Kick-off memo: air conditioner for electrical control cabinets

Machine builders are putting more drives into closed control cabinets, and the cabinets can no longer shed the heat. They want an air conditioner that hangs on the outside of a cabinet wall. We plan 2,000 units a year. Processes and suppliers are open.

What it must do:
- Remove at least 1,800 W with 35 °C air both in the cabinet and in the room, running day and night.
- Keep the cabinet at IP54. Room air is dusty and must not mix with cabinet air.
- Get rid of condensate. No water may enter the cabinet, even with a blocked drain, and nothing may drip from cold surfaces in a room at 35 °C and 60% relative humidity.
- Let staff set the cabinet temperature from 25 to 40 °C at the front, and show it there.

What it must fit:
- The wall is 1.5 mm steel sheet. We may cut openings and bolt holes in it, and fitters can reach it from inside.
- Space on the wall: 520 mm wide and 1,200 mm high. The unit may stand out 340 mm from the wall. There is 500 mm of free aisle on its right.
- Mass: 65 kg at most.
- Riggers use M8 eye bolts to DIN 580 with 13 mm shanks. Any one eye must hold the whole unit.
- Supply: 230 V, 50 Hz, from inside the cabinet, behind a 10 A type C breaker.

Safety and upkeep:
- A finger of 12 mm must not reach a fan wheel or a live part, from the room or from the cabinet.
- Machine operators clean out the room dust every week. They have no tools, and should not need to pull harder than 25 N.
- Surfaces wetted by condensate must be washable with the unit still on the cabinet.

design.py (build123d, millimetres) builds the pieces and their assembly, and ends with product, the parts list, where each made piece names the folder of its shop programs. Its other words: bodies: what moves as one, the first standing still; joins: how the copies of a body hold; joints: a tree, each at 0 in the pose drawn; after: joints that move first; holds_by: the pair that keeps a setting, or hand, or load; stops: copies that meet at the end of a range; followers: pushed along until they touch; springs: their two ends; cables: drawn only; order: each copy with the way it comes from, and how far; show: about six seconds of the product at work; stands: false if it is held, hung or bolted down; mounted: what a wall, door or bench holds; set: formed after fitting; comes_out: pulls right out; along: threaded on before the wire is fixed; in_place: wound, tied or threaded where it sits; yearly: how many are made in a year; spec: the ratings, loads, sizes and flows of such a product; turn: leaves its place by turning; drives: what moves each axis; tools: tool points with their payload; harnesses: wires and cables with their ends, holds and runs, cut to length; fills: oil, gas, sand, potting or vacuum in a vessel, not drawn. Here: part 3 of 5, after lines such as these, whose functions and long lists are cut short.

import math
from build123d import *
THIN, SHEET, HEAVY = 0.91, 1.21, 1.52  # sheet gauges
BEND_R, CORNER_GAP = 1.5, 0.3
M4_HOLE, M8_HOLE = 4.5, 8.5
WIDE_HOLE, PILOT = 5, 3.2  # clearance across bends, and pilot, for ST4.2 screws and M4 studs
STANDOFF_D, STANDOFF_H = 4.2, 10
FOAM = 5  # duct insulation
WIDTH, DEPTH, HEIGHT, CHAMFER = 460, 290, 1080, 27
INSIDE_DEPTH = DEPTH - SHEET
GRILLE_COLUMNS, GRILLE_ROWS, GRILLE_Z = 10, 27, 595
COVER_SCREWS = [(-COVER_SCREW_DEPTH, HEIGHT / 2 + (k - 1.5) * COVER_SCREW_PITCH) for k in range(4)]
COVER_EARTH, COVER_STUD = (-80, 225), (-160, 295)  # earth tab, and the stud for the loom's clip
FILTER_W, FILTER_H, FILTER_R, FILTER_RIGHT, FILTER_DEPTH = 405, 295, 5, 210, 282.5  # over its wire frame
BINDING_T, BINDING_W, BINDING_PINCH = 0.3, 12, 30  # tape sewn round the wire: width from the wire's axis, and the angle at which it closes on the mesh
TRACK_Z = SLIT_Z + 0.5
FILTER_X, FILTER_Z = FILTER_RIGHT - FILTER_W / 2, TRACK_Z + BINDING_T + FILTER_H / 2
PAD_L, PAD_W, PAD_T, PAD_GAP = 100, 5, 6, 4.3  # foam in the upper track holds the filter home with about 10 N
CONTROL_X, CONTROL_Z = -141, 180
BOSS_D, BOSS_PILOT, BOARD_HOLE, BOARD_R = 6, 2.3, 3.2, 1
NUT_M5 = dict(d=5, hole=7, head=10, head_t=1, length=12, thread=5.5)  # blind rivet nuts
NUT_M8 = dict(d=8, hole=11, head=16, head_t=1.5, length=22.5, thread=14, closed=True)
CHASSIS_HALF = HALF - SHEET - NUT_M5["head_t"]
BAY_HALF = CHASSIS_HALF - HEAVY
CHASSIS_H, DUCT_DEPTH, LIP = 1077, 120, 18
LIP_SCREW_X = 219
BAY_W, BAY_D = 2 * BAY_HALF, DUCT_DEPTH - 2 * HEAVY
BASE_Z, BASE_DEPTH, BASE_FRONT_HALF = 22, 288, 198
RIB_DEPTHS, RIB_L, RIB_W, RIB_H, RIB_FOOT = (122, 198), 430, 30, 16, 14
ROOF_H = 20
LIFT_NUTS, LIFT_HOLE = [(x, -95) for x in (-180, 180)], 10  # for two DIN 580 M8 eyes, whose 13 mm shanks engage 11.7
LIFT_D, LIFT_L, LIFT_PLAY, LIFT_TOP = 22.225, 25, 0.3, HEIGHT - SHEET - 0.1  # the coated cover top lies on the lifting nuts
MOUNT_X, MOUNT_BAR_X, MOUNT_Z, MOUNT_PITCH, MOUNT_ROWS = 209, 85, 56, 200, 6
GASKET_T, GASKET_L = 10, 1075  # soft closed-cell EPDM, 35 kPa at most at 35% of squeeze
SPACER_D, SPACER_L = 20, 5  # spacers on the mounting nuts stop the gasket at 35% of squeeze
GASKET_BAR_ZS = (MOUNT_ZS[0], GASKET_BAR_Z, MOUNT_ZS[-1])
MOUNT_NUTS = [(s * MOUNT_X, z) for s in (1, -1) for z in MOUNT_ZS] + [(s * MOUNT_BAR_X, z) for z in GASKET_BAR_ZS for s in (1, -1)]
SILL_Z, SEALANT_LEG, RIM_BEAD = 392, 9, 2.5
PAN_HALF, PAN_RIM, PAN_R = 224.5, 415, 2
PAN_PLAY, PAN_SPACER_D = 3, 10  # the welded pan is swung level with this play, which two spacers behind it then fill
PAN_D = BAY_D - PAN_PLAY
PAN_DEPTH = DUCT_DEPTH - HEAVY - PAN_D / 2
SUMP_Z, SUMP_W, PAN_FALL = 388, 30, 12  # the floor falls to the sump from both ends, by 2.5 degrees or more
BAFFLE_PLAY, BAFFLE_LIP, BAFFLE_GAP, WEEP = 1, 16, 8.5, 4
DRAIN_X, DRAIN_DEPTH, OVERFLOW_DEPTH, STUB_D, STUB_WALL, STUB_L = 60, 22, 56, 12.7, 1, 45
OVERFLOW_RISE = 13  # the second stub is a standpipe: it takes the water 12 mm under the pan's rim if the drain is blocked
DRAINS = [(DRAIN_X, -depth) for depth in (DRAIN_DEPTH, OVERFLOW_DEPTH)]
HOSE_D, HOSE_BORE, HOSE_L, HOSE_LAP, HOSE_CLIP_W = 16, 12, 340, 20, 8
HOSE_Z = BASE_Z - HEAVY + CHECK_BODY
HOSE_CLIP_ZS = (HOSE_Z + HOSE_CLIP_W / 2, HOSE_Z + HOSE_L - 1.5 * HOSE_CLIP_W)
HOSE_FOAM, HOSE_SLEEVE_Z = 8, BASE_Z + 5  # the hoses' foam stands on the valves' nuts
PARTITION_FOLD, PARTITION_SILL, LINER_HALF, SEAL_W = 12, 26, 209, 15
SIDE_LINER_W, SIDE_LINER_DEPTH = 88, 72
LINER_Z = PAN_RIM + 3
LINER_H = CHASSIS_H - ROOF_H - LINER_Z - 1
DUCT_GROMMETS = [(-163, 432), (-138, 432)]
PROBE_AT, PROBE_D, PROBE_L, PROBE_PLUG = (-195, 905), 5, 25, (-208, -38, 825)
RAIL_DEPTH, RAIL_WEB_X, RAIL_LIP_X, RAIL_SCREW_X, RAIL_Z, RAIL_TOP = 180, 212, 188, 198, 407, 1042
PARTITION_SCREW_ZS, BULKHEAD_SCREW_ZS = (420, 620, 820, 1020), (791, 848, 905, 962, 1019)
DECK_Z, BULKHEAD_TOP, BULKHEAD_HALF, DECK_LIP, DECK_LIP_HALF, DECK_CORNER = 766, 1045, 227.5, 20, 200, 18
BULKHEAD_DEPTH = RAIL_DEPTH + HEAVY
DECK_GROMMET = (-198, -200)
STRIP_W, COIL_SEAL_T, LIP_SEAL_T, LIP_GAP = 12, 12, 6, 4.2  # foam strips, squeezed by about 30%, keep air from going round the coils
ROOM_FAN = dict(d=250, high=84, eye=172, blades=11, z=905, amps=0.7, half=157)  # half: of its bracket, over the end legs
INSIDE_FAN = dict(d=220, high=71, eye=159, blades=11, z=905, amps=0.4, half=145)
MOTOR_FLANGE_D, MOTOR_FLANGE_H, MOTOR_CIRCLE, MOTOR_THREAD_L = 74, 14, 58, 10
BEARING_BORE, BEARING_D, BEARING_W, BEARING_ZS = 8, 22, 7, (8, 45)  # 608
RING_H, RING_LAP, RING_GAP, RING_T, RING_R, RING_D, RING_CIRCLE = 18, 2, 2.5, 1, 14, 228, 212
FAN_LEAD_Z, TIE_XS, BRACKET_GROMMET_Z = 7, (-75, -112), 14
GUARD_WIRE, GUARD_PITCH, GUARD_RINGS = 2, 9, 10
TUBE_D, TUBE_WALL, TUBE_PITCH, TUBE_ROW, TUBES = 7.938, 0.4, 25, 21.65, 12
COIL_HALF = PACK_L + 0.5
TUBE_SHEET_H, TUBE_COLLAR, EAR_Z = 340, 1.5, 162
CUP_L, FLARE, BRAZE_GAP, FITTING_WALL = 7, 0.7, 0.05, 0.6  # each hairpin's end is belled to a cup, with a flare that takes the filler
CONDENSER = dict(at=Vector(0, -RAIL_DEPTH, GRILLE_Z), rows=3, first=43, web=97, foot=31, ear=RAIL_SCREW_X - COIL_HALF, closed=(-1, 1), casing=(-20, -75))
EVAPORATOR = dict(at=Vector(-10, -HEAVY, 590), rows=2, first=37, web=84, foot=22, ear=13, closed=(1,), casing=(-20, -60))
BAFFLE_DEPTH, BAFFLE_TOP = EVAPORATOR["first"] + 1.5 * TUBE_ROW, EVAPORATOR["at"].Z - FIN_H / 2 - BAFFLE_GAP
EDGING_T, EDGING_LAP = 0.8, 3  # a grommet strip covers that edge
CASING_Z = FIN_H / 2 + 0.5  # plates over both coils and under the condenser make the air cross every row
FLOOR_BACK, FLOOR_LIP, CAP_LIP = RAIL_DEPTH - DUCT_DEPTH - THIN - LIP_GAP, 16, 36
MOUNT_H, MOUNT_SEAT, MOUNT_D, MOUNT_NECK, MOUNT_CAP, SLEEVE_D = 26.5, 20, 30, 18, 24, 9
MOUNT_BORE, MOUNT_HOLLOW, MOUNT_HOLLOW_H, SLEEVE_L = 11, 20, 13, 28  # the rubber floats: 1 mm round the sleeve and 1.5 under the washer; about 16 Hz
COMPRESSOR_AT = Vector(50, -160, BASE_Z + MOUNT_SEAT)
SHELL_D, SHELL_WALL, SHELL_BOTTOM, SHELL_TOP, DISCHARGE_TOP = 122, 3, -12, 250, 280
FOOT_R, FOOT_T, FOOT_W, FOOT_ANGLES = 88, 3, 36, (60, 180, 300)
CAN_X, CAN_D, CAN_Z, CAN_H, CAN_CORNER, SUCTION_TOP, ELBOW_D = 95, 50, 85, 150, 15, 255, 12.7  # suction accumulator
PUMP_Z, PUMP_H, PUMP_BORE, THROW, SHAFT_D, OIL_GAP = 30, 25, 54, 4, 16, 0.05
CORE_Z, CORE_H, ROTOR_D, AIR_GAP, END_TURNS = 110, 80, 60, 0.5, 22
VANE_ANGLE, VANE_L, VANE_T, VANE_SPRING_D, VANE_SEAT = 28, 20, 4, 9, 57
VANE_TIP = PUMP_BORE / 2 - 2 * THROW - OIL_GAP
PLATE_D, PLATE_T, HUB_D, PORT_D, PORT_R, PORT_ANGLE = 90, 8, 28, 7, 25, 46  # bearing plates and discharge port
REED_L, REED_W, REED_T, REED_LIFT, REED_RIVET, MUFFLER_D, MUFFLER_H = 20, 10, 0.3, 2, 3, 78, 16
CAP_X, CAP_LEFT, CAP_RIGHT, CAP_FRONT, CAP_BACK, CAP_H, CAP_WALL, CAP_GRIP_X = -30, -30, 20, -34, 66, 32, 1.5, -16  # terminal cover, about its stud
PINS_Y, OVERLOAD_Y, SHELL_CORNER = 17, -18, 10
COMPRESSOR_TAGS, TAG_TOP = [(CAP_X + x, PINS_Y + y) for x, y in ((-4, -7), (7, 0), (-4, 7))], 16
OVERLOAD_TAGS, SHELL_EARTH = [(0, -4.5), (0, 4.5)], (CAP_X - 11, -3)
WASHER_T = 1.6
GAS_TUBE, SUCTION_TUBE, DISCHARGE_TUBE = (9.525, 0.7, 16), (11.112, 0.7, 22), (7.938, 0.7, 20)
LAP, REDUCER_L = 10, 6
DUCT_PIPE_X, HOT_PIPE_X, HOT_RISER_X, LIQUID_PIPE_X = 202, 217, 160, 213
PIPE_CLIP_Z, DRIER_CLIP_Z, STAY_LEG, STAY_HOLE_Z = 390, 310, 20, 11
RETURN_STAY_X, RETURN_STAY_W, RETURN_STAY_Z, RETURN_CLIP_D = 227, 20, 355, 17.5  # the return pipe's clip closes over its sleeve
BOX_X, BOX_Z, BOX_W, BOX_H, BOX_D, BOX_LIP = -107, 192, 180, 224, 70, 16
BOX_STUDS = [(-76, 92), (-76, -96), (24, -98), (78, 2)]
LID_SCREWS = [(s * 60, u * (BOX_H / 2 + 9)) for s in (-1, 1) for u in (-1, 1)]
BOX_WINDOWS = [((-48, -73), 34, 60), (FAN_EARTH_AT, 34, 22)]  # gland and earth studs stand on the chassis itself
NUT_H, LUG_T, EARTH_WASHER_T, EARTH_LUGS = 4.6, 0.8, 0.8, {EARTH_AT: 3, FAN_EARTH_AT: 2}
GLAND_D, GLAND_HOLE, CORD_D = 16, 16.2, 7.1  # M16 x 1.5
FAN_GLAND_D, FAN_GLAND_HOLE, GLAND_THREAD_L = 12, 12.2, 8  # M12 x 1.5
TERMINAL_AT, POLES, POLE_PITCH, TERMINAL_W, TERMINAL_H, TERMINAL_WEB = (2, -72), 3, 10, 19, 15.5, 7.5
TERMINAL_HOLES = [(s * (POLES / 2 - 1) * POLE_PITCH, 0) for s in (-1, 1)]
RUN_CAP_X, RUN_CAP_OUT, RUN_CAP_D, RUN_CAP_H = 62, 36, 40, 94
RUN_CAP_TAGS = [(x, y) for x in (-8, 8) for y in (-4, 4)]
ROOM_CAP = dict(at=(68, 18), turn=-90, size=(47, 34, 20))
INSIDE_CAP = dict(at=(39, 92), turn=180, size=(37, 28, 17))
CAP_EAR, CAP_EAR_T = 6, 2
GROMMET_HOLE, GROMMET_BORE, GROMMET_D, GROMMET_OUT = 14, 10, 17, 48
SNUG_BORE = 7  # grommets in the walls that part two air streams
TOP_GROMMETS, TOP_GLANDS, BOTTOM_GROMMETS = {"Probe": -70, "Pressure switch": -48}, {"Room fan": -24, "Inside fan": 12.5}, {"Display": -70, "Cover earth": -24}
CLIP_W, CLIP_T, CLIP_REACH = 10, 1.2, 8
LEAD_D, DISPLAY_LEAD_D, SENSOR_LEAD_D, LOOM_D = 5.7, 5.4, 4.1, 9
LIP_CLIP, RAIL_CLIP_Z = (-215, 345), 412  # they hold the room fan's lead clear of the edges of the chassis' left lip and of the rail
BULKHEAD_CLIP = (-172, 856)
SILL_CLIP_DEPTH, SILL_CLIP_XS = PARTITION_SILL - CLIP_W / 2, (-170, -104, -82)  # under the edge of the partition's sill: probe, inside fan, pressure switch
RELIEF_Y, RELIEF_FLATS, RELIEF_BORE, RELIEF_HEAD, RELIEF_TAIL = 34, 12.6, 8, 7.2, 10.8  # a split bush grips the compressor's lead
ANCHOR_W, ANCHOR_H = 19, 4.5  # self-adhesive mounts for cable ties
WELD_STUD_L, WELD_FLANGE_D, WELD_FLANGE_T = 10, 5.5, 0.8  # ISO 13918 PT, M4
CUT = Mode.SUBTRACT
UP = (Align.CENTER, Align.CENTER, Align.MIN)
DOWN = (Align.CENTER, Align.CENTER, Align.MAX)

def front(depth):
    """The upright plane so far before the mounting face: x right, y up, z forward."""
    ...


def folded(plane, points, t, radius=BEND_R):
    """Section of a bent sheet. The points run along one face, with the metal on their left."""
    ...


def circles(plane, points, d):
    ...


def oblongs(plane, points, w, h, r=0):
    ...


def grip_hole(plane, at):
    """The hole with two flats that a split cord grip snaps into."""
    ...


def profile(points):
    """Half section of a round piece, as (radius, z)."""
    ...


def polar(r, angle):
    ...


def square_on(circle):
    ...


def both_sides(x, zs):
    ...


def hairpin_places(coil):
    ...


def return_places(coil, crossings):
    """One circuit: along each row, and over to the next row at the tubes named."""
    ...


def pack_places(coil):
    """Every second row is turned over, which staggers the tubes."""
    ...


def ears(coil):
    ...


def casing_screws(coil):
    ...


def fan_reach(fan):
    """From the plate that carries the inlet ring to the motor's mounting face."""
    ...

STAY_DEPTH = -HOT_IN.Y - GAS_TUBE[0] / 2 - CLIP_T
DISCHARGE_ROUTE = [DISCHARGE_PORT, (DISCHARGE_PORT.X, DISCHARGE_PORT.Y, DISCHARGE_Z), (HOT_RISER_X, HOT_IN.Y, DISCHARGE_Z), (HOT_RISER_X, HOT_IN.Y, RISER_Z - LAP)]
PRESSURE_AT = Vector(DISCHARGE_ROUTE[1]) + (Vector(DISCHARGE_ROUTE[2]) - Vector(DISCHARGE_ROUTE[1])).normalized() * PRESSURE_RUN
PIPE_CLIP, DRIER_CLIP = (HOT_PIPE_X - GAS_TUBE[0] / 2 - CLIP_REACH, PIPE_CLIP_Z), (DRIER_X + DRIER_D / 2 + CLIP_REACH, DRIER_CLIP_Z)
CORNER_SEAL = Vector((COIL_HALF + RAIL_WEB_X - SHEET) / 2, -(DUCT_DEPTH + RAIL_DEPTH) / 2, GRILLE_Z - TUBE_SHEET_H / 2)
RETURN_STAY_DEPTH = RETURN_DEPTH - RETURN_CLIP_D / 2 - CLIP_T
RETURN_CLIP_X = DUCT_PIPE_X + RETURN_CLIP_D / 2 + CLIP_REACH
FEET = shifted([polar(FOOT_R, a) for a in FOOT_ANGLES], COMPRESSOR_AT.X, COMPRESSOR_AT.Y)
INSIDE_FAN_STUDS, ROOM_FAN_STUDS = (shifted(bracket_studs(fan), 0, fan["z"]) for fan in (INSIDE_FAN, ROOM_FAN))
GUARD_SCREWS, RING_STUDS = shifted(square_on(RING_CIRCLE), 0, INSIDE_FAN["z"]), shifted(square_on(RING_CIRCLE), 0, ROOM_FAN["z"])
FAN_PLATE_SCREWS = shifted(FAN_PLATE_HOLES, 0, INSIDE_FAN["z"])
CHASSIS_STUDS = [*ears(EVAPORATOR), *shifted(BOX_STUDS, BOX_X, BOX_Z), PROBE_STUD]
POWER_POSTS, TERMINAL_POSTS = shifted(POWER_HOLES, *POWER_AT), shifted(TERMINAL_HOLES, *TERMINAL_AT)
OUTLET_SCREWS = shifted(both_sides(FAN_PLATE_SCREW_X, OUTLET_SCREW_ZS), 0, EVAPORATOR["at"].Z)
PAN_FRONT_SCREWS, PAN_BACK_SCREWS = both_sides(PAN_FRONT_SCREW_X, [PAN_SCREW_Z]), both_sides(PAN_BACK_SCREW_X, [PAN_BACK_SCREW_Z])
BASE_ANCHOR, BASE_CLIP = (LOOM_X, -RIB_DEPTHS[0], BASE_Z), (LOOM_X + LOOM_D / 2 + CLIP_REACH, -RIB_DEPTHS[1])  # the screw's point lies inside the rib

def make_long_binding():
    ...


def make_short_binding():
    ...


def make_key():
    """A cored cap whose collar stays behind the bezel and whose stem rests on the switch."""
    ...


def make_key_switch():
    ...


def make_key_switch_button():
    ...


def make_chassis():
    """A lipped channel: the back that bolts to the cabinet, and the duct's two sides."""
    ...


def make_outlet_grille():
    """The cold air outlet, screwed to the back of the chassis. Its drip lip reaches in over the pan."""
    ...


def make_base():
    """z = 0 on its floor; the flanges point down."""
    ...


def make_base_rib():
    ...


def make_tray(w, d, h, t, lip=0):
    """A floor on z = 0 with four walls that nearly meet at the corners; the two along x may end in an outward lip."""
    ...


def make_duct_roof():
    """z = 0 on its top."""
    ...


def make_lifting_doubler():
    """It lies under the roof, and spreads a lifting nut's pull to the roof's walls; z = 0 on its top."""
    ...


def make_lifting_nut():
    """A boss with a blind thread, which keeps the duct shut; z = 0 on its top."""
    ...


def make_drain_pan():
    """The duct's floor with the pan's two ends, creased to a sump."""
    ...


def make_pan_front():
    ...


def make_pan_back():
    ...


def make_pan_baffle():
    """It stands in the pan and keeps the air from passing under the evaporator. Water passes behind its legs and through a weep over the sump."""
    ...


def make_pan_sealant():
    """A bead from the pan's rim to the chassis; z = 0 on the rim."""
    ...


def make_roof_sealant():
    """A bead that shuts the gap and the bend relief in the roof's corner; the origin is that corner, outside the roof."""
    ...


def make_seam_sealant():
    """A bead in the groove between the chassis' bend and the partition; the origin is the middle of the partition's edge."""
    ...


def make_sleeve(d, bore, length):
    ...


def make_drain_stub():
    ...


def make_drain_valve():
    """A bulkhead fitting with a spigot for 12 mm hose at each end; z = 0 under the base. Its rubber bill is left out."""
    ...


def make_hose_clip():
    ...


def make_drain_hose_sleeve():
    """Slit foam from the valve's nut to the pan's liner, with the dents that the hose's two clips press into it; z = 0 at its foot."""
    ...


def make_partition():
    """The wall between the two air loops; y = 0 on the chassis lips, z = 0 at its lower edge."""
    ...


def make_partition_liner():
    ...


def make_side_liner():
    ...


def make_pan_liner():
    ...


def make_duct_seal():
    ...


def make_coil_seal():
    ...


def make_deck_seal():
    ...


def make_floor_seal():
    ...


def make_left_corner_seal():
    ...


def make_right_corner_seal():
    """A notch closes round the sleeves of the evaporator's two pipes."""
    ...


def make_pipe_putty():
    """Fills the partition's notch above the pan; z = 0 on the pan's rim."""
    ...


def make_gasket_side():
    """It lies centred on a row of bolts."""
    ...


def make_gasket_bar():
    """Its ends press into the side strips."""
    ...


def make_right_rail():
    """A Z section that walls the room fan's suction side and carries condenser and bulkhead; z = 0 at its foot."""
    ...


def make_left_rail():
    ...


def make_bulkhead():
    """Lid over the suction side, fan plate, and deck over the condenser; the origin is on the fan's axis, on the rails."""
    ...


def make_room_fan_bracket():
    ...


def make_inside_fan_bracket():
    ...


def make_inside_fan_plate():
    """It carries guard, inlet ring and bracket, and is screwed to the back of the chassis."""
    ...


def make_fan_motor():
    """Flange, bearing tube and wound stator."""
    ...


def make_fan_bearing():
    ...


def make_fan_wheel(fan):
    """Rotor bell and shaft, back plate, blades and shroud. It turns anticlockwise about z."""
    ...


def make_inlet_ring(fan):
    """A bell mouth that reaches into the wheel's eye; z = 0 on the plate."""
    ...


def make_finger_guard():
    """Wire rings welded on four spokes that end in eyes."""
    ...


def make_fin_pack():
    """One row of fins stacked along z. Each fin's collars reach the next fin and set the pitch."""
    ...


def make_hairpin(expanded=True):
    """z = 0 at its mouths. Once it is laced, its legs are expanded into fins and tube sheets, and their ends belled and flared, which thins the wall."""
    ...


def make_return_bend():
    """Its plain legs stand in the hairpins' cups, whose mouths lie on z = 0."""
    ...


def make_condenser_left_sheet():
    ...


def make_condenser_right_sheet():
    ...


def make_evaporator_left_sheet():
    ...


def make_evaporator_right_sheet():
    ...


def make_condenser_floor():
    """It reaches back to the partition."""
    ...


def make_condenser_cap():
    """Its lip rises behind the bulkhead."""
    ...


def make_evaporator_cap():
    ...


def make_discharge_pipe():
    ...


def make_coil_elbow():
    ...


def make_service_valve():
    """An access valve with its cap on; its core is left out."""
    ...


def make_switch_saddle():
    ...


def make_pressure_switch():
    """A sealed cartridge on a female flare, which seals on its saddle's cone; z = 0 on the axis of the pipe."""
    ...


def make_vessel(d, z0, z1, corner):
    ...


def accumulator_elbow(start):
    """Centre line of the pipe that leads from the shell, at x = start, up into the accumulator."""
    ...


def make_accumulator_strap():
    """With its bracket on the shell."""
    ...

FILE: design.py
def make_compressor_shell():
    """The welded shell with its foot plate, accumulator, pipe sockets and sealed terminal."""
    port, top = PUMP_Z + PUMP_H / 2, Plane.XY.offset(SHELL_TOP)
    sockets = ((0, SHELL_TOP, DISCHARGE_TOP, DISCHARGE_TUBE[0]), (CAN_X, CAN_Z + CAN_H, SUCTION_TOP, SUCTION_TUBE[0]))
    mouth = Plane.YZ.offset(SHELL_D / 2 - 2 * SHELL_WALL)
    elbow = accumulator_elbow(mouth.origin.X)
    with BuildPart() as shell:
        add(make_vessel(SHELL_D, SHELL_BOTTOM, SHELL_TOP, SHELL_CORNER))
        with Locations((0, 0, SHELL_TOP - 30)):  # the lid's weld
            Cylinder(SHELL_D / 2 + 1, 5)
        with BuildSketch():
            with PolarLocations(FOOT_R / 2, 3, FOOT_ANGLES[0]):
                SlotCenterToCenter(FOOT_R, FOOT_W)
            with PolarLocations(FOOT_R, 3, FOOT_ANGLES[0]):
                Circle(MOUNT_NECK / 2, mode=CUT)
        extrude(amount=FOOT_T)
        add(make_accumulator_strap())
        with Locations((CAN_X, 0)):
            add(make_vessel(CAN_D, CAN_Z, CAN_Z + CAN_H, CAN_CORNER))
            add(make_vessel(CAN_D - 3, CAN_Z + 1.5, CAN_Z + CAN_H - 1.5, CAN_CORNER - 1.5), mode=CUT)
        sweep(circles(mouth, [(0, port)], ELBOW_D), elbow)
        sweep(circles(mouth, [(0, port)], ELBOW_D - 2), elbow, mode=CUT)
        add(make_vessel(SHELL_D - 2 * SHELL_WALL, SHELL_BOTTOM + SHELL_WALL, SHELL_TOP - SHELL_WALL, 7), mode=CUT)
        for x, foot, end, d in sockets:
            extrude(circles(Plane.XY.offset(end), [(x, 0)], d + 2), foot - end)
            extrude(circles(Plane.XY.offset(end), [(x, 0)], d + 2 * BRAZE_GAP), -LAP, mode=CUT)
            extrude(circles(Plane.XY.offset(end), [(x, 0)], d - 1.5), foot - end - SHELL_WALL, mode=CUT)
        extrude(circles(top, [(CAP_X, PINS_Y)], 26), 4)
        extrude(oblongs(top, [*COMPRESSOR_TAGS, SHELL_EARTH], 6.3, 0.8), TAG_TOP)  # run, common, start and earth
        extrude(circles(top, [(CAP_X, 0)], 4), CAP_H + 7)  # M4 stud for the terminal cover
    return shell.part


def make_compressor_stator():
    bore = SHELL_D - 2 * SHELL_WALL
    with BuildPart() as stator:
        with BuildSketch(Plane.XY.offset(CORE_Z)):
            Circle(bore / 2)
            Rectangle(bore - 8, bore - 8, mode=Mode.INTERSECT)  # gas rises and oil falls past four flats
            Circle(ROTOR_D / 2 + AIR_GAP, mode=CUT)
        extrude(amount=CORE_H)
        revolve(oblongs(Plane.XZ, [(ROTOR_D / 2 + 12, CORE_Z + CORE_H / 2)], 18, CORE_H + 2 * END_TURNS, 7), Axis.Z)  # windings
    return stator.part


def make_compressor_pump():
    """The cylinder between its main and lower journal bearings."""
    shaft, outer, top = SHAFT_D / 2, SHELL_D / 2 - SHELL_WALL, PUMP_Z + PUMP_H
    hub, plate, middle = HUB_D / 2, PLATE_D / 2, PUMP_Z + PUMP_H / 2
    slot = Plane.XY.rotated((0, 0, VANE_ANGLE))
    with BuildPart() as pump:
        revolve(profile([(shaft, 8), (hub, 8), (hub, PUMP_Z - PLATE_T), (plate, PUMP_Z - PLATE_T), (plate, PUMP_Z), (outer, PUMP_Z), (outer, top), (plate, top), (plate, top + PLATE_T),
                         (hub, top + PLATE_T), (hub, CORE_Z - 5), (shaft, CORE_Z - 5), (shaft, top), (PUMP_BORE / 2, top), (PUMP_BORE / 2, PUMP_Z), (shaft, PUMP_Z)]), Axis.Z)
        extrude(oblongs(slot.offset(PUMP_Z), [(PUMP_BORE / 2, 0)], 2 * VANE_L + 1, VANE_T + OIL_GAP), PUMP_H, mode=CUT)
        extrude(circles(Plane((*polar(VANE_SEAT, VANE_ANGLE), middle), z_dir=slot.x_dir), [(0, 0)], VANE_SPRING_D + 1), VANE_TIP + VANE_L - VANE_SEAT - 1, mode=CUT)
        extrude(circles(Plane.YZ, [(0, middle)], ELBOW_D - 2), outer, mode=CUT)  # suction port
        extrude(circles(Plane.XY.offset(top), [polar(PORT_R, PORT_ANGLE)], PORT_D), PLATE_T, mode=CUT)  # discharge port
        extrude(circles(Plane.XY.offset(PUMP_Z), [polar(plate + 6.5, a) for a in (90, 150, 210, 270)], 9), PUMP_H, mode=CUT)  # oil returns to the sump
    return pump.part


def make_discharge_reed():
    """A leaf that lies shut on the discharge port; the origin is its rivet."""
    with BuildPart() as reed:
        with BuildSketch():
            with Locations((0, 0), (0, REED_L)):
                Circle(REED_W / 2)
            Rectangle(REED_W / 2, REED_L, align=(Align.CENTER, Align.MIN))
            Circle(REED_RIVET / 2, mode=CUT)
        extrude(amount=REED_T)
    return reed.part


def make_reed_stop():
    """Limits the reed's lift; it is drawn with the rivet that holds both."""
    root, tip, top = REED_W / 2, REED_L + REED_W / 2, REED_T + 2
    with BuildPart() as stop:
        with BuildSketch(Plane.YZ):
            Polygon((-root, REED_T), (root, REED_T), (tip, REED_T + REED_LIFT), (tip, top + REED_LIFT), (root, top), (-root, top), align=None)
        extrude(amount=PORT_D / 2, both=True)
        revolve(profile([(0, 0), (REED_RIVET / 2, 0), (REED_RIVET / 2, top), (REED_RIVET, top), (REED_RIVET - 1, top + 1.5), (0, top + 1.5)]), Axis.Z)
    return stop.part


def make_compressor_muffler():
    """A cup over the reed, which lets the gas out round the bearing's hub; z = 0 on the bearing plate."""
    r, outlet, t = MUFFLER_D / 2, HUB_D / 2 + 1, 1
    with BuildPart() as muffler:
        revolve(profile([(r, 0), (PLATE_D / 2, 0), (PLATE_D / 2, t), (r + t, t), (r + t, MUFFLER_H), (outlet, MUFFLER_H), (outlet, MUFFLER_H - t), (r, MUFFLER_H - t)]), Axis.Z)
    return muffler.part


def make_compressor_rotor():
    """Shaft, cage rotor and eccentric. The roller turns freely on the eccentric, but is drawn as one with it."""
    with BuildPart() as rotor:
        Cylinder((SHAFT_D - OIL_GAP) / 2, CORE_Z + CORE_H + 2, align=UP)
        extrude(circles(Plane.XY.offset(CORE_Z), [(0, 0)], ROTOR_D), CORE_H)
        extrude(circles(Plane.XY.offset(PUMP_Z + OIL_GAP), [polar(-THROW, VANE_ANGLE)], 2 * (VANE_TIP + THROW)), PUMP_H - 2 * OIL_GAP)
        Cylinder(3, CORE_Z, align=UP, mode=CUT)  # oil way
    return rotor.part


def make_compressor_vane():
    """x = 0 at its rounded tip."""
    with BuildPart() as vane:
        Box(VANE_L, VANE_T, PUMP_H - 2 * OIL_GAP, align=(Align.MIN, Align.CENTER, Align.CENTER))
        fillet(vane.edges().filter_by(Axis.Z).group_by(Axis.X)[0], 0.45 * VANE_T)
    return vane.part


def make_overload():
    with BuildPart() as overload:
        Cylinder(10, TAG_TOP - 7, align=UP)
        extrude(oblongs(Plane.XY, OVERLOAD_TAGS, 6.3, 0.8), TAG_TOP)
    return overload.part


def make_terminal_cover():
    """Shut all round; the origin is the foot of its stud. Its floor, where it overhangs the shell, is drawn as one with it."""
    with BuildSketch() as plan:
        with Locations(((CAP_LEFT + CAP_RIGHT) / 2, (CAP_FRONT + CAP_BACK) / 2)):
            Rectangle(CAP_RIGHT - CAP_LEFT, CAP_BACK - CAP_FRONT)
        fillet(plan.vertices().group_by(Axis.X)[-1], 14)
        fillet(plan.vertices().group_by(Axis.X)[0], 5)
    with BuildSketch() as room:
        add(plan.sketch)
        offset(amount=-CAP_WALL)
    with BuildPart() as cap:
        extrude(plan.sketch, CAP_H)
        fillet(cap.edges().group_by(Axis.Z)[-1], 2)
        extrude(room.sketch, CAP_H - CAP_WALL, mode=CUT)
        with BuildSketch():
            add(room.sketch)
            with Locations((-CAP_X, 0)):
                Circle(SHELL_D / 2 - SHELL_CORNER - 1, mode=CUT)
        extrude(amount=CAP_WALL)
        extrude(grip_hole(Plane.XZ, (CAP_GRIP_X, CAP_H / 2)), -CAP_BACK, mode=CUT)
        Hole(M4_HOLE / 2)
    return cap.part


def make_compressor_mount():
    """A hollow rubber foot, buttoned into the compressor's foot plate."""
    bore, hollow, groove = MOUNT_BORE / 2, MOUNT_HOLLOW / 2, MOUNT_SEAT + FOOT_T
    with BuildPart() as mount:
        revolve(profile([(hollow, 0), (MOUNT_D / 2, 0), (MOUNT_D / 2, MOUNT_SEAT), (MOUNT_NECK / 2, MOUNT_SEAT), (MOUNT_NECK / 2, groove), (MOUNT_CAP / 2 - 1, groove), (MOUNT_NECK / 2, MOUNT_H),
                         (bore, MOUNT_H), (bore, MOUNT_HOLLOW_H + 2), (hollow, MOUNT_HOLLOW_H)]), Axis.Z)
    return mount.part


# ---------------------------------------------------------------- electrics
def make_electrical_box():
    with BuildPart() as box:
        add(make_tray(BOX_W, BOX_H, BOX_D, SHEET, BOX_LIP))
        for points, d in ((BOX_STUDS, WIDE_HOLE), (POWER_POSTS + TERMINAL_POSTS, STANDOFF_D), ([ROOM_CAP["at"], INSIDE_CAP["at"]], 4)):
            extrude(circles(Plane.XY, points, d), SHEET, mode=CUT)
        for at, w, h in BOX_WINDOWS:
            extrude(oblongs(Plane.XY, [at], w, h, 5), SHEET, mode=CUT)
        extrude(circles(Plane.XY.offset(BOX_D), LID_SCREWS, PILOT), -SHEET, mode=CUT)
        extrude(circles(Plane.XZ, [(x, GROMMET_OUT) for x in TOP_GROMMETS.values()], GROMMET_HOLE), -BOX_H, mode=CUT)
        extrude(circles(Plane.XZ, [(x, GROMMET_OUT) for x in TOP_GLANDS.values()], FAN_GLAND_HOLE), -BOX_H, mode=CUT)
        extrude(circles(Plane.XZ, [(x, GROMMET_OUT) for x in BOTTOM_GROMMETS.values()], GROMMET_HOLE), BOX_H, mode=CUT)
        extrude(circles(Plane.XZ, [(RUN_CAP_X, RUN_CAP_OUT)], M8_HOLE), BOX_H, mode=CUT)
        extrude(grip_hole(Plane.YZ, (RELIEF_Y, GROMMET_OUT)), BOX_W, mode=CUT)
    return box.part


def make_box_lid():
    """z = 0 on the box's lips."""
    x, skirt = BOX_W / 2 + 2, 12
    with BuildPart() as lid:
        extrude(folded(Plane.XZ, [(-x, -skirt), (-x, 0), (x, 0), (x, -skirt)], THIN), BOX_H / 2 + BOX_LIP, both=True)
        extrude(circles(Plane.XY, LID_SCREWS, WIDE_HOLE), THIN, mode=CUT)
    return lid.part


def make_terminal_strip():
    poles = [(k - (POLES - 1) / 2) * POLE_PITCH for k in range(POLES)]
    screws = [(x, y) for x in poles for y in (-4.8, 4.8)]
    with BuildPart() as strip:
        Box(POLES * POLE_PITCH - 1, TERMINAL_W, TERMINAL_WEB, align=UP)
        extrude(circles(Plane.XY, screws, 6.6), TERMINAL_H)
        extrude(circles(Plane.XY.offset(TERMINAL_H), screws, 5), -4, mode=CUT)
        extrude(oblongs(Plane.XY.offset(TERMINAL_H), screws, 0.8, 4.8), -5, mode=CUT)
        extrude(circles(Plane.XZ, [(x, TERMINAL_WEB / 2) for x in poles], 3.5), TERMINAL_W, both=True, mode=CUT)
        extrude(circles(Plane.XY, TERMINAL_HOLES, BOARD_HOLE), TERMINAL_H, mode=CUT)
    return strip.part


def make_run_capacitor():
    with BuildPart() as capacitor:
        add(make_vessel(RUN_CAP_D, 0, RUN_CAP_H, 2))
        Cylinder(4, 10, align=DOWN)  # M8 stud
        extrude(oblongs(Plane.XY.offset(RUN_CAP_H), RUN_CAP_TAGS, 6.3, 0.8), 10)
    return capacitor.part


def make_fan_capacitor(size):
    """The origin is the hole in its ear."""
    length, width, height = size
    with BuildPart() as capacitor:
        extrude(oblongs(Plane.XY, [(-CAP_EAR - length / 2, 0)], length, width, 2), height)
        extrude(oblongs(Plane.XY, [(-3, 0)], 16, 10, 4), CAP_EAR_T)
        Hole(4.3 / 2)
    return capacitor.part


def make_earth_tab():
    """A 6.3 x 0.8 push-on tab that stands on a foot for two spot welds."""
    with BuildPart() as tab:
        extrude(folded(Plane.XZ, [(-0.4, TAG_TOP), (-0.4, 0), (22, 0)], 0.8), 6.3 / 2, both=True)
        extrude(oblongs(Plane.XY, [(13, 0)], 18, 12), 0.8)
    return tab.part


def make_probe():
    return make_vessel(PROBE_D, -PROBE_L / 2, PROBE_L / 2, 1)


def make_grommet(hole, bore, panel):
    """A push-in grommet, whose tapered lip leads it through the panel. The panel lies from z = 0 down."""
    flange, lip, nose = 2, 0.8, 2.5
    r, rim = hole / 2, (hole + GROMMET_D - GROMMET_HOLE) / 2
    with BuildPart() as grommet:
        revolve(profile([(bore / 2, flange), (bore / 2, -panel - nose), (r - lip, -panel - nose), (r + lip, -panel - 0.5), (r + lip, -panel), (r, -panel), (r, 0), (rim, 0), (rim, flange)]), Axis.Z)
        fillet(grommet.edges().group_by(Axis.Z)[-1], 0.4 * flange)
    return grommet.part


def make_grommet_strip():
    """A channel along z; the origin is the middle of the sheet's edge, and the sheet lies toward +y."""
    with BuildPart() as strip:
        with BuildSketch() as section:
            with Locations((0, -EDGING_T)):
                Rectangle(SHEET + 2 * EDGING_T, EDGING_LAP + EDGING_T, align=(Align.CENTER, Align.MIN))
            fillet(section.vertices().group_by(Axis.Y)[0], EDGING_T)
            Rectangle(SHEET, EDGING_LAP, align=(Align.CENTER, Align.MIN), mode=CUT)
        extrude(amount=TUBE_SHEET_H / 2, both=True)
    return strip.part


def make_strain_relief(panel):
    """Two hinged halves that close on the lead and snap into a hole with two flats. The panel lies from z = 0 down."""
    r, bore = GROMMET_HOLE / 2, RELIEF_BORE / 2
    with BuildPart() as bush:
        revolve(profile([(bore, RELIEF_HEAD), (bore, -RELIEF_TAIL), (r - 1, -RELIEF_TAIL), (r + 0.5, -panel), (r, -panel), (r, 0), (GROMMET_D / 2, 0), (GROMMET_D / 2, RELIEF_HEAD)]), Axis.Z)
        fillet(bush.edges().group_by(Axis.Z)[-1], 0.8)
        extrude(oblongs(Plane.XY, [(0, s * RELIEF_FLATS) for s in (-1, 1)], GROMMET_D, RELIEF_FLATS), -RELIEF_TAIL, mode=CUT)
        Box(GROMMET_D, 0.3, RELIEF_TAIL, align=DOWN, mode=CUT)
    return bush.part


def make_p_clip(d):
    """The origin is under the screw; what it holds runs along y, on the -x side."""
    r = d / 2 + CLIP_T
    x = -d / 2 - CLIP_REACH
    with BuildPart() as clip:
        with BuildSketch(Plane.XZ):
            Polygon((x, 0), (CLIP_W / 2, 0), (CLIP_W / 2, 2 * CLIP_T), (x, 2 * CLIP_T), align=None)
            with Locations((x, r)):
                Circle(r)
                Circle(d / 2, mode=CUT)
        extrude(amount=CLIP_W / 2, both=True)
        Hole(M4_HOLE / 2)
    return clip.part


def make_tie_anchor():
    """The lead runs along y over its bridge."""
    with BuildPart() as anchor:
        extrude(oblongs(Plane.XY, [(0, 0)], ANCHOR_W, ANCHOR_W, 2), 1.8)
        Box(6, 9, ANCHOR_H, align=UP)
        with Locations((0, 0, 1.8)):
            Box(6, 4.2, 1.5, align=UP, mode=CUT)
    return anchor.part


def make_gland(d, cord):
    """The thread points to -z."""
    r, top = d / 2, d + 7
    with BuildPart() as gland:
        revolve(profile([(0, -GLAND_THREAD_L), (r, -GLAND_THREAD_L), (r, 7), (r + 1, 7), (r + 1, top), (0, top)]), Axis.Z)
        fillet(gland.edges().group_by(Axis.Z)[-1], d / 4)
        for z, h in ((0, 5.5), (6.5, 8)):
            with BuildSketch(Plane.XY.offset(z)):
                RegularPolygon(r + 1.5, 6, major_radius=False)
            extrude(amount=h)
        Hole(cord / 2)
    return gland.part


# ---------------------------------------------------------------- fasteners
PAN_HEADS = {2.9: (5.5, 2.4), 3: (5.6, 2.4), 4: (8, 3.1), 4.2: (8, 3.5), 5: (12, 3)}  # ISO 7045 and ISO 7049; the M5 cover screws have truss heads


def make_screw(d, length, tapping=False):
    head, high = PAN_HEADS[d]
    tip, cone = (0.1 * d, 0.8 * d) if tapping else (0.38 * d, 0.12 * d)
    with BuildPart() as screw:
        revolve(profile([(0, -length), (tip, -length), (d / 2, cone - length), (d / 2, 0), (head / 2, 0), (head / 2, high), (0, high)]), Axis.Z)
        fillet(screw.edges().group_by(Axis.Z)[-1], (0.8 if d == 5 else 0.58) * high)
        with BuildSketch(Plane.XY.offset(high)):  # cross recess
            Rectangle(0.48 * head, 0.12 * head)
            Rectangle(0.12 * head, 0.48 * head)
        extrude(amount=-0.6 * high, mode=CUT)
    return screw.part


def make_nut(d, flats, high, flange=0):
    with BuildPart() as nut:
        with BuildSketch():
            RegularPolygon(flats / 2, 6, major_radius=False)
        extrude(amount=high)
        if flange:
            Cylinder(flange / 2, 1, align=UP)
        Hole(d / 2)
    return nut.part


def make_lock_nut(d, flats, high):
    """ISO 10511, with its nylon collar."""
    with BuildPart() as nut:
        add(make_nut(d, flats, high))
        add(make_sleeve(flats - 0.6, d, high + 1.8))
    return nut.part


def make_stud(d, length):
    """A clinch stud; its flush head and ribs, which lie in the sheet, are left out."""
    with BuildPart() as stud:
        Cylinder(d / 2, length, align=UP)
        chamfer(stud.edges().group_by(Axis.Z)[-1], 0.1 * d)
    return stud.part


def make_weld_stud():
    with BuildPart() as stud:
        add(make_stud(4, WELD_STUD_L))
        Cylinder(WELD_FLANGE_D / 2, WELD_FLANGE_T, align=UP)
    return stud.part


def make_rivet_nut(d, hole, head, head_t, length, thread, closed=False):
    """The head seats on z = 0. It is drawn as sold, without the collar that setting raises behind the sheet."""
    with BuildPart() as nut:
        revolve(profile([(d / 2, -length), (hole / 2, -length), (hole / 2, 0), (head / 2, 0), (head / 2, head_t), (d / 2 + 0.4, head_t), (d / 2 + 0.4, thread - length), (d / 2, thread - length)]), Axis.Z)
        if closed:
            extrude(circles(Plane.XY.offset(-length), [(0, 0)], hole), -head_t)
    return nut.part


# ---------------------------------------------------------------- assembly
def on_front(points, depth, turn=0):
    """Places on an upright plane, z toward the front."""
    return [front(depth).location * Pos(*p) * Rot(0, 0, turn) for p in points]


def on_back(points, out=0):
    return [Pos(x, out, z) * Rot(-90, 0, 180) for x, z in points]


def on_sides(x):
    return [Pos(s * x, y, z) * Rot(0, 90 * s, 0) for s in (1, -1) for y, z in COVER_SCREWS]


def in_corners(z):
    """Places in the duct's four corners, each turned so that its +x and +y point outward."""
    return [Pos(s * BAY_HALF, u * BAY_D / 2 - DUCT_DEPTH / 2, z) * Rot(0, 0, 90 * k) for k, (s, u) in enumerate(((1, 1), (-1, 1), (-1, -1), (1, -1)))]


def capacitor_place(capacitor):
    return BOX * Pos(*capacitor["at"], SHEET) * Rot(0, 0, capacitor["turn"])


def on(place, points, z=0):
    return [place * Pos(x, y, z) for x, y in points]


OVER = Rot(180, 0, 0)
CONTROL, = on_front([(CONTROL_X, CONTROL_Z)], DEPTH)
FILTER, = on_front([(FILTER_X, FILTER_Z)], FILTER_DEPTH)
BOX, = on_front([(BOX_X, BOX_Z)], HEAVY)
ROOM_MOTOR, = on_back([(0, ROOM_FAN["z"])], -BULKHEAD_DEPTH - fan_reach(ROOM_FAN))
INSIDE_MOTOR, = on_back([(0, INSIDE_FAN["z"])], -fan_reach(INSIDE_FAN))
COMPRESSOR = Pos(COMPRESSOR_AT)
VANE = COMPRESSOR * Rot(0, 0, VANE_ANGLE) * Pos(0, 0, PUMP_Z + PUMP_H / 2)
BEARING_PLATE = COMPRESSOR * Pos(0, 0, PUMP_Z + PUMP_H + PLATE_T)
REED = BEARING_PLATE * Rot(0, 0, PORT_ANGLE) * Pos(PORT_R, -REED_L)
UPPER_TRACK = Pos(0, -INSIDE_DEPTH, TRACK_Z + FILTER_H + 2 * BINDING_T + PAD_GAP)
RUN_CAP = BOX * Pos(RUN_CAP_X, SHEET - BOX_H / 2, RUN_CAP_OUT) * Rot(-90, 0, 0)
ON_LUGS = [BOX * Pos(*at, NUT_H + lugs * LUG_T) for at, lugs in EARTH_LUGS.items()]
RELIEF = BOX * Pos(BOX_W / 2, RELIEF_Y, GROMMET_OUT) * Rot(0, 90, 0)
TERMINAL_GRIP = COMPRESSOR * Pos(CAP_X + CAP_GRIP_X, CAP_BACK, SHELL_TOP + CAP_H / 2) * Rot(-90, 0, 90)
PIPE_CLIPS = on_front([PIPE_CLIP], STAY_DEPTH, 180) + on_front([(RETURN_CLIP_X, RETURN_STAY_Z + STAY_HOLE_Z)], RETURN_STAY_DEPTH)
SILL_CLIPS = [Pos(x, -DUCT_DEPTH - SILL_CLIP_DEPTH, SILL_Z) * OVER for x in SILL_CLIP_XS]
LEAD_CLIPS = [*on_front([LIP_CLIP], DUCT_DEPTH, 180), *on_front([(-RAIL_SCREW_X, RAIL_CLIP_Z)], RAIL_DEPTH), *on_front([BULKHEAD_CLIP], BULKHEAD_DEPTH), SILL_CLIPS[1]]
SENSOR_CLIPS = SILL_CLIPS[::2]
LOOM_CLIPS = [Pos(*BASE_CLIP, BASE_Z), *on_back([COVER_STUD], WELD_FLANGE_T - INSIDE_DEPTH)]
FAN_GLANDS = [BOX * Pos(x, BOX_H / 2, GROMMET_OUT) * Rot(-90, 0, 0) for x in TOP_GLANDS.values()]

if __name__ == "__main__":
    sheet_screw, motor_screw, cover_screw, guard_screw = make_screw(4.2, 9.5, True), make_screw(4, 8), make_screw(5, 16), make_screw(4, 12)
    long_screw, display_screw, case_screw = make_screw(4.2, 13, True), make_screw(2.9, 8, True), make_screw(2.9, 16, True)
    board_screw, terminal_screw, standoff = make_screw(3, 6), make_screw(3, 12), make_sleeve(STANDOFF_D, 3, STANDOFF_H)
    stud, mount_stud, nut, lock_nut = make_stud(4, 12), make_stud(6, 40), make_nut(4, 7, NUT_H, 10), make_lock_nut(6, 10, 5.2)
    small_rivet_nut, large_rivet_nut, spacer = make_rivet_nut(**NUT_M5), make_rivet_nut(**NUT_M8), make_sleeve(SPACER_D, M8_HOLE, SPACER_L)
    roof_sealant, seam_sealant, doubler, lifting_nut, floor_seal = make_roof_sealant(), make_seam_sealant(), make_lifting_doubler(), make_lifting_nut(), make_floor_seal()
    stub, hose, hose_clip, drain_valve = make_drain_stub(), make_sleeve(HOSE_D, HOSE_BORE, HOSE_L), make_hose_clip(), make_drain_valve()

    gland_nut, fan_gland, fan_gland_nut, loom_clip = make_nut(GLAND_D, 22, 5), make_gland(FAN_GLAND_D, LEAD_D), make_nut(FAN_GLAND_D, 17, 5), make_p_clip(LOOM_D)
    rib, side_liner, duct_seal, gasket_side, gasket_bar = make_base_rib(), make_side_liner(), make_duct_seal(), make_gasket_side(), make_gasket_bar()
    fin_pack, hairpin, return_bend, valve = make_fin_pack(), make_hairpin(), make_return_bend(), make_service_valve()
    fan_motor, bearing, grommet, lead_clip = make_fan_motor(), make_fan_bearing(), make_grommet(GROMMET_HOLE, GROMMET_BORE, HEAVY), make_p_clip(LEAD_D)
    snug_grommet, anchor, earth_stud = make_grommet(GROMMET_HOLE, SNUG_BORE, HEAVY), make_tie_anchor(), make_stud(4, 16)
    mount, mount_sleeve, mount_washer = make_compressor_mount(), make_sleeve(SLEEVE_D, 6.4, SLEEVE_L), make_sleeve(MOUNT_CAP, 6.4, WASHER_T)
    key, key_switch, key_button = make_key(), make_key_switch(), make_key_switch_button()
    long_binding, short_binding = make_long_binding(), make_short_binding()
    pipe_clip, sensor_clip, earth_washer, earth_lock_nut = make_p_clip(GAS_TUBE[0]), make_p_clip(SENSOR_LEAD_D), make_sleeve(9, 4.3, EARTH_WASHER_T), make_lock_nut(4, 7, 3.2)
    coil_elbow, pan_spacer, hose_sleeve = make_coil_elbow(), make_sleeve(PAN_SPACER_D, M4_HOLE, PAN_PLAY), make_drain_hose_sleeve()
    assembly = Compound(children=[
        Pos(0, 0, 0) * make_chassis(),  # Chassis-1
        Pos(0, 0, BASE_Z) * make_base(),  # Base-1
        *[Pos(0, -depth, BASE_Z - HEAVY) * rib for depth in RIB_DEPTHS],  # Base rib
        Pos(0, -DUCT_DEPTH / 2, CHASSIS_H) * make_duct_roof(),  # Duct roof-1
        *[place * Rot(0, 0, 90) * OVER * roof_sealant for place in in_corners(CHASSIS_H)],  # Roof sealant
        Pos(0, 0, 0) * make_drain_pan(),  # Drain pan-1
        Pos(0, HEAVY - PAN_D / 2 - PAN_DEPTH, 0) * make_pan_front(),  # Pan front-1
        Pos(0, PAN_D / 2 - PAN_DEPTH, 0) * make_pan_back(),  # Pan back-1
        Pos(0, 0, 0) * make_pan_baffle(),  # Pan baffle-1
        *[place * pan_spacer for place in on_front(PAN_BACK_SCREWS, HEAVY)],  # Pan spacer
        *[place * long_screw for place in on_front(PAN_FRONT_SCREWS, DUCT_DEPTH) + on_back(PAN_BACK_SCREWS)],  # Pan screw
        Pos(0, 0, PAN_RIM) * make_pan_sealant(),  # Pan sealant-1
        *[Pos(*at, SUMP_Z + HEAVY + rise - STUB_L) * stub for at, rise in zip(DRAINS, (0, OVERFLOW_RISE))],  # Drain stub
        *[Pos(*at, HOSE_Z) * hose for at in DRAINS],  # Drain hose
        *[Pos(*at, z) * hose_clip for at in DRAINS for z in HOSE_CLIP_ZS],  # Hose clip
        *[Pos(*at, HOSE_SLEEVE_Z) * hose_sleeve for at in DRAINS],  # Drain hose sleeve
        *[Pos(*at, BASE_Z - HEAVY) * drain_valve for at in DRAINS],  # Drain valve
        *[Pos(*at, BASE_Z) * gland_nut for at in DRAINS],  # Drain valve nut
        Pos(0, 0, 0) * make_outlet_grille(),  # Outlet grille-1
        *[place * sheet_screw for place in on_back(OUTLET_SCREWS, SHEET)],  # Outlet screw
        *[place * small_rivet_nut for place in on_sides(CHASSIS_HALF)],  # Cover nut
        *[place * large_rivet_nut for place in on_back(MOUNT_NUTS)],  # Mounting nut
        *[Pos(x, 0, CHASSIS_H - HEAVY) * doubler for x, _ in LIFT_NUTS],  # Lifting doubler
        *[Pos(x, y, LIFT_TOP) * lifting_nut for x, y in LIFT_NUTS],  # Lifting nut
        *[place * stud for place in on_front(CHASSIS_STUDS, 0)],  # Chassis stud
        *[Pos(s * MOUNT_X, 0, GASKET_L / 2) * Rot(-90, 0, 0) * gasket_side for s in (1, -1)],  # Gasket side
        *[place * gasket_bar for place in on_back([(0, z) for z in GASKET_BAR_ZS])],  # Gasket bar
        *[place * spacer for place in on_back(MOUNT_NUTS, NUT_M8["head_t"])],  # Gasket spacer

        *[Pos(x, -SIDE_LINER_DEPTH, LINER_Z + LINER_H / 2) * Plane.YZ.location * side_liner for x in (-BAY_HALF, BAY_HALF - FOAM)],  # Side liner
        Pos(0, 0, 0) * make_pan_liner(),  # Pan liner-1
        *[place * duct_seal for place in on_front([(0, PAN_RIM - SEAL_W / 2), (0, CHASSIS_H - ROOF_H + SEAL_W / 2)], DUCT_DEPTH - HEAVY)],  # Duct seal
        Pos(EVAPORATOR["at"].X, BAFFLE_LIP - BAFFLE_DEPTH - STRIP_W / 2, BAFFLE_TOP) * make_coil_seal(),  # Coil seal-1
        Pos(0, -DUCT_DEPTH, SILL_Z) * make_partition(),  # Partition-1
        *[Pos(s * CHASSIS_HALF, -DUCT_DEPTH, (SILL_Z + CHASSIS_H) / 2) * Rot(0, 0, turn) * seam_sealant for s, turn in ((-1, 180), (1, 270))],  # Seam sealant
        *[place * make_partition_liner() for place in on_front([(0, LINER_Z)], DUCT_DEPTH - FOAM)],  # Partition liner
        *[place * snug_grommet for place in on_front(DUCT_GROMMETS, DUCT_DEPTH + THIN)],  # Duct grommet
        Pos(DUCT_PIPE_X, -DUCT_DEPTH, PAN_RIM) * make_pipe_putty(),  # Pipe putty-1
        Pos(0, 0, RAIL_Z) * make_left_rail(),  # Left rail-1
        Pos(0, 0, RAIL_Z) * make_right_rail(),  # Right rail-1
        *[place * sheet_screw for place in on_front(both_sides(LIP_SCREW_X, PARTITION_SCREW_ZS), DUCT_DEPTH + THIN + SHEET)],  # Partition screw
        Pos(0, -RAIL_DEPTH, ROOM_FAN["z"]) * make_bulkhead(),  # Bulkhead-1
        *[place * stud for place in on_front(ROOM_FAN_STUDS + RING_STUDS, RAIL_DEPTH)],  # Bulkhead stud
        *[place * sheet_screw for place in on_front(both_sides(RAIL_SCREW_X, BULKHEAD_SCREW_ZS), BULKHEAD_DEPTH)],  # Bulkhead screw
        *[place * make_deck_seal() for place in on_front([(0, DECK_Z - BEND_R - STRIP_W / 2)], INSIDE_DEPTH - (LIP_GAP + LIP_SEAL_T) / 2)],  # Deck seal
        Pos(*DECK_GROMMET, DECK_Z + HEAVY) * snug_grommet,  # Deck grommet-1

        ROOM_MOTOR * Rot(0, 0, 180) * make_room_fan_bracket(),  # Room fan bracket-1
        ROOM_MOTOR * fan_motor,  # Room fan motor-1
        *[ROOM_MOTOR * Pos(0, 0, z) * bearing for z in BEARING_ZS],  # Room fan bearing
        ROOM_MOTOR * make_fan_wheel(ROOM_FAN),  # Room fan wheel-1
        *[place * make_inlet_ring(ROOM_FAN) for place in on_front([(0, ROOM_FAN["z"])], BULKHEAD_DEPTH)],  # Room inlet ring
        *[place * nut for place in on_front(RING_STUDS, BULKHEAD_DEPTH + RING_T) + on_front(ROOM_FAN_STUDS, BULKHEAD_DEPTH + HEAVY)],  # Room fan nut
        *[place * make_inside_fan_plate() for place in on_back([(0, INSIDE_FAN["z"])])],  # Inside fan plate
        *[place * stud for place in on_front(INSIDE_FAN_STUDS, -HEAVY)],  # Fan plate stud
        *[place * sheet_screw for place in on_back(FAN_PLATE_SCREWS, HEAVY)],  # Fan plate screw
        INSIDE_MOTOR * Rot(0, 0, 180) * make_inside_fan_bracket(),  # Inside fan bracket-1
        INSIDE_MOTOR * fan_motor,  # Inside fan motor-1
        *[INSIDE_MOTOR * Pos(0, 0, z) * bearing for z in BEARING_ZS],  # Inside fan bearing
        INSIDE_MOTOR * make_fan_wheel(INSIDE_FAN),  # Inside fan wheel-1
        *[place * make_inlet_ring(INSIDE_FAN) for place in on_front([(0, INSIDE_FAN["z"])], 0)],  # Inside inlet ring
        *[place * nut for place in on_front(GUARD_SCREWS, RING_T) + on_front(INSIDE_FAN_STUDS, HEAVY)],  # Inside fan nut
        *[place * OVER * motor_screw for motor in (ROOM_MOTOR, INSIDE_MOTOR) for place in on(motor, square_on(MOTOR_CIRCLE), -HEAVY)],  # Motor screw
        *[motor * Pos(fan["half"], 0, BRACKET_GROMMET_Z) * Rot(0, 90, 0) * grommet for motor, fan in ((ROOM_MOTOR, ROOM_FAN), (INSIDE_MOTOR, INSIDE_FAN))],  # Bracket grommet
        *[place * make_finger_guard() for place in on_back([(0, INSIDE_FAN["z"])], HEAVY)],  # Finger guard
        *[place * guard_screw for place in on_back(GUARD_SCREWS, HEAVY + GUARD_WIRE)],  # Guard screw

        *[place * fin_pack for place in pack_places(CONDENSER)],  # Condenser fins
        *[place * hairpin for place in hairpin_places(CONDENSER)],  # Condenser hairpin
        *[place * return_bend for place in return_places(CONDENSER, (0, TUBES - 1))],  # Condenser bend
        Pos(CONDENSER["at"]) * Pos(-COIL_HALF, 0, 0) * make_condenser_left_sheet(),  # Condenser left sheet-1
        Pos(CONDENSER["at"]) * Pos(COIL_HALF, 0, 0) * make_condenser_right_sheet(),  # Condenser right sheet-1
        Pos(CONDENSER["at"]) * Pos(0, 0, -CASING_Z) * make_condenser_floor(),  # Condenser floor-1
        *[place * floor_seal for place in on_front([(0, GRILLE_Z - CASING_Z + FLOOR_LIP - STRIP_W / 2)], RAIL_DEPTH - FLOOR_BACK - (LIP_GAP + LIP_SEAL_T) / 2)],  # Floor seal
        Pos(-CORNER_SEAL.X, CORNER_SEAL.Y, CORNER_SEAL.Z) * make_left_corner_seal(),  # Left corner seal-1
        Pos(CORNER_SEAL) * make_right_corner_seal(),  # Right corner seal-1
        Pos(CONDENSER["at"]) * Pos(0, 0, CASING_Z) * make_condenser_cap(),  # Condenser cap-1
        *[place * floor_seal for place in on_front([(0, GRILLE_Z + CASING_Z + CAP_LIP - STRIP_W / 2)], RAIL_DEPTH - (LIP_GAP + LIP_SEAL_T) / 2)],  # Cap seal
        *[place * sheet_screw for place in casing_screws(CONDENSER)],  # Condenser casing screw
        *[place * sheet_screw for place in on_front(ears(CONDENSER), RAIL_DEPTH + SHEET)],  # Condenser screw
        *[place * fin_pack for place in pack_places(EVAPORATOR)],  # Evaporator fins
        *[place * hairpin for place in hairpin_places(EVAPORATOR)],  # Evaporator hairpin
        *[place * return_bend for place in return_places(EVAPORATOR, (TUBES - 1,))],  # Evaporator bend
        Pos(EVAPORATOR["at"]) * Pos(-COIL_HALF, 0, 0) * make_evaporator_left_sheet(),  # Evaporator left sheet-1
        Pos(EVAPORATOR["at"]) * Pos(-COIL_HALF - SHEET / 2, -EVAPORATOR["web"], 0) * make_grommet_strip(),  # Grommet strip-1
        Pos(EVAPORATOR["at"]) * Pos(COIL_HALF, 0, 0) * make_evaporator_right_sheet(),  # Evaporator right sheet-1
        Pos(EVAPORATOR["at"]) * Pos(0, 0, CASING_Z) * make_evaporator_cap(),  # Evaporator cap-1
        *[place * sheet_screw for place in casing_screws(EVAPORATOR)],  # Evaporator casing screw
        *[place * nut for place in on_front(ears(EVAPORATOR), HEAVY + SHEET)],  # Evaporator nut

        COMPRESSOR * make_compressor_shell(),  # Compressor shell-1
        COMPRESSOR * make_compressor_stator(),  # Compressor stator-1
        COMPRESSOR * make_compressor_pump(),  # Compressor pump-1
        COMPRESSOR * make_compressor_rotor(),  # Compressor rotor-1
        VANE * Pos(VANE_TIP, 0, 0) * make_compressor_vane(),  # Compressor vane-1
        VANE * Pos(VANE_TIP + VANE_L, 0, 0) * Rot(0, 90, 0) * make_sleeve(VANE_SPRING_D, VANE_SPRING_D - 1.6, VANE_SEAT - VANE_TIP - VANE_L),  # Vane spring-1
        REED * make_discharge_reed(),  # Discharge reed-1
        REED * make_reed_stop(),  # Reed stop-1
        BEARING_PLATE * make_compressor_muffler(),  # Compressor muffler-1
        COMPRESSOR * Pos(CAP_X, OVERLOAD_Y, SHELL_TOP) * make_overload(),  # Overload-1
        COMPRESSOR * Pos(CAP_X, 0, SHELL_TOP) * make_terminal_cover(),  # Terminal cover-1
        COMPRESSOR * Pos(CAP_X, 0, SHELL_TOP + CAP_H) * nut,  # Terminal cover nut-1
        *[Pos(x, y, BASE_Z - HEAVY) * mount_stud for x, y in FEET],  # Mount stud
        *[Pos(x, y, BASE_Z) * mount for x, y in FEET],  # Compressor mount
        *[Pos(x, y, BASE_Z) * mount_sleeve for x, y in FEET],  # Mount sleeve
        *[Pos(x, y, BASE_Z + SLEEVE_L) * mount_washer for x, y in FEET],  # Mount washer
        *[Pos(x, y, BASE_Z + SLEEVE_L + WASHER_T) * lock_nut for x, y in FEET],  # Mount nut

        Pos(DISCHARGE_ROUTE[0]) * make_discharge_pipe(),  # Discharge pipe-1
        Plane(PRESSURE_AT, x_dir=PRESSURE_AT - DISCHARGE_ROUTE[1], z_dir=(0, 0, 1)).location * Rot(0, 0, 90) * make_switch_saddle(),  # Switch saddle-1
        Pos(PRESSURE_AT) * make_pressure_switch(),  # Pressure switch-1
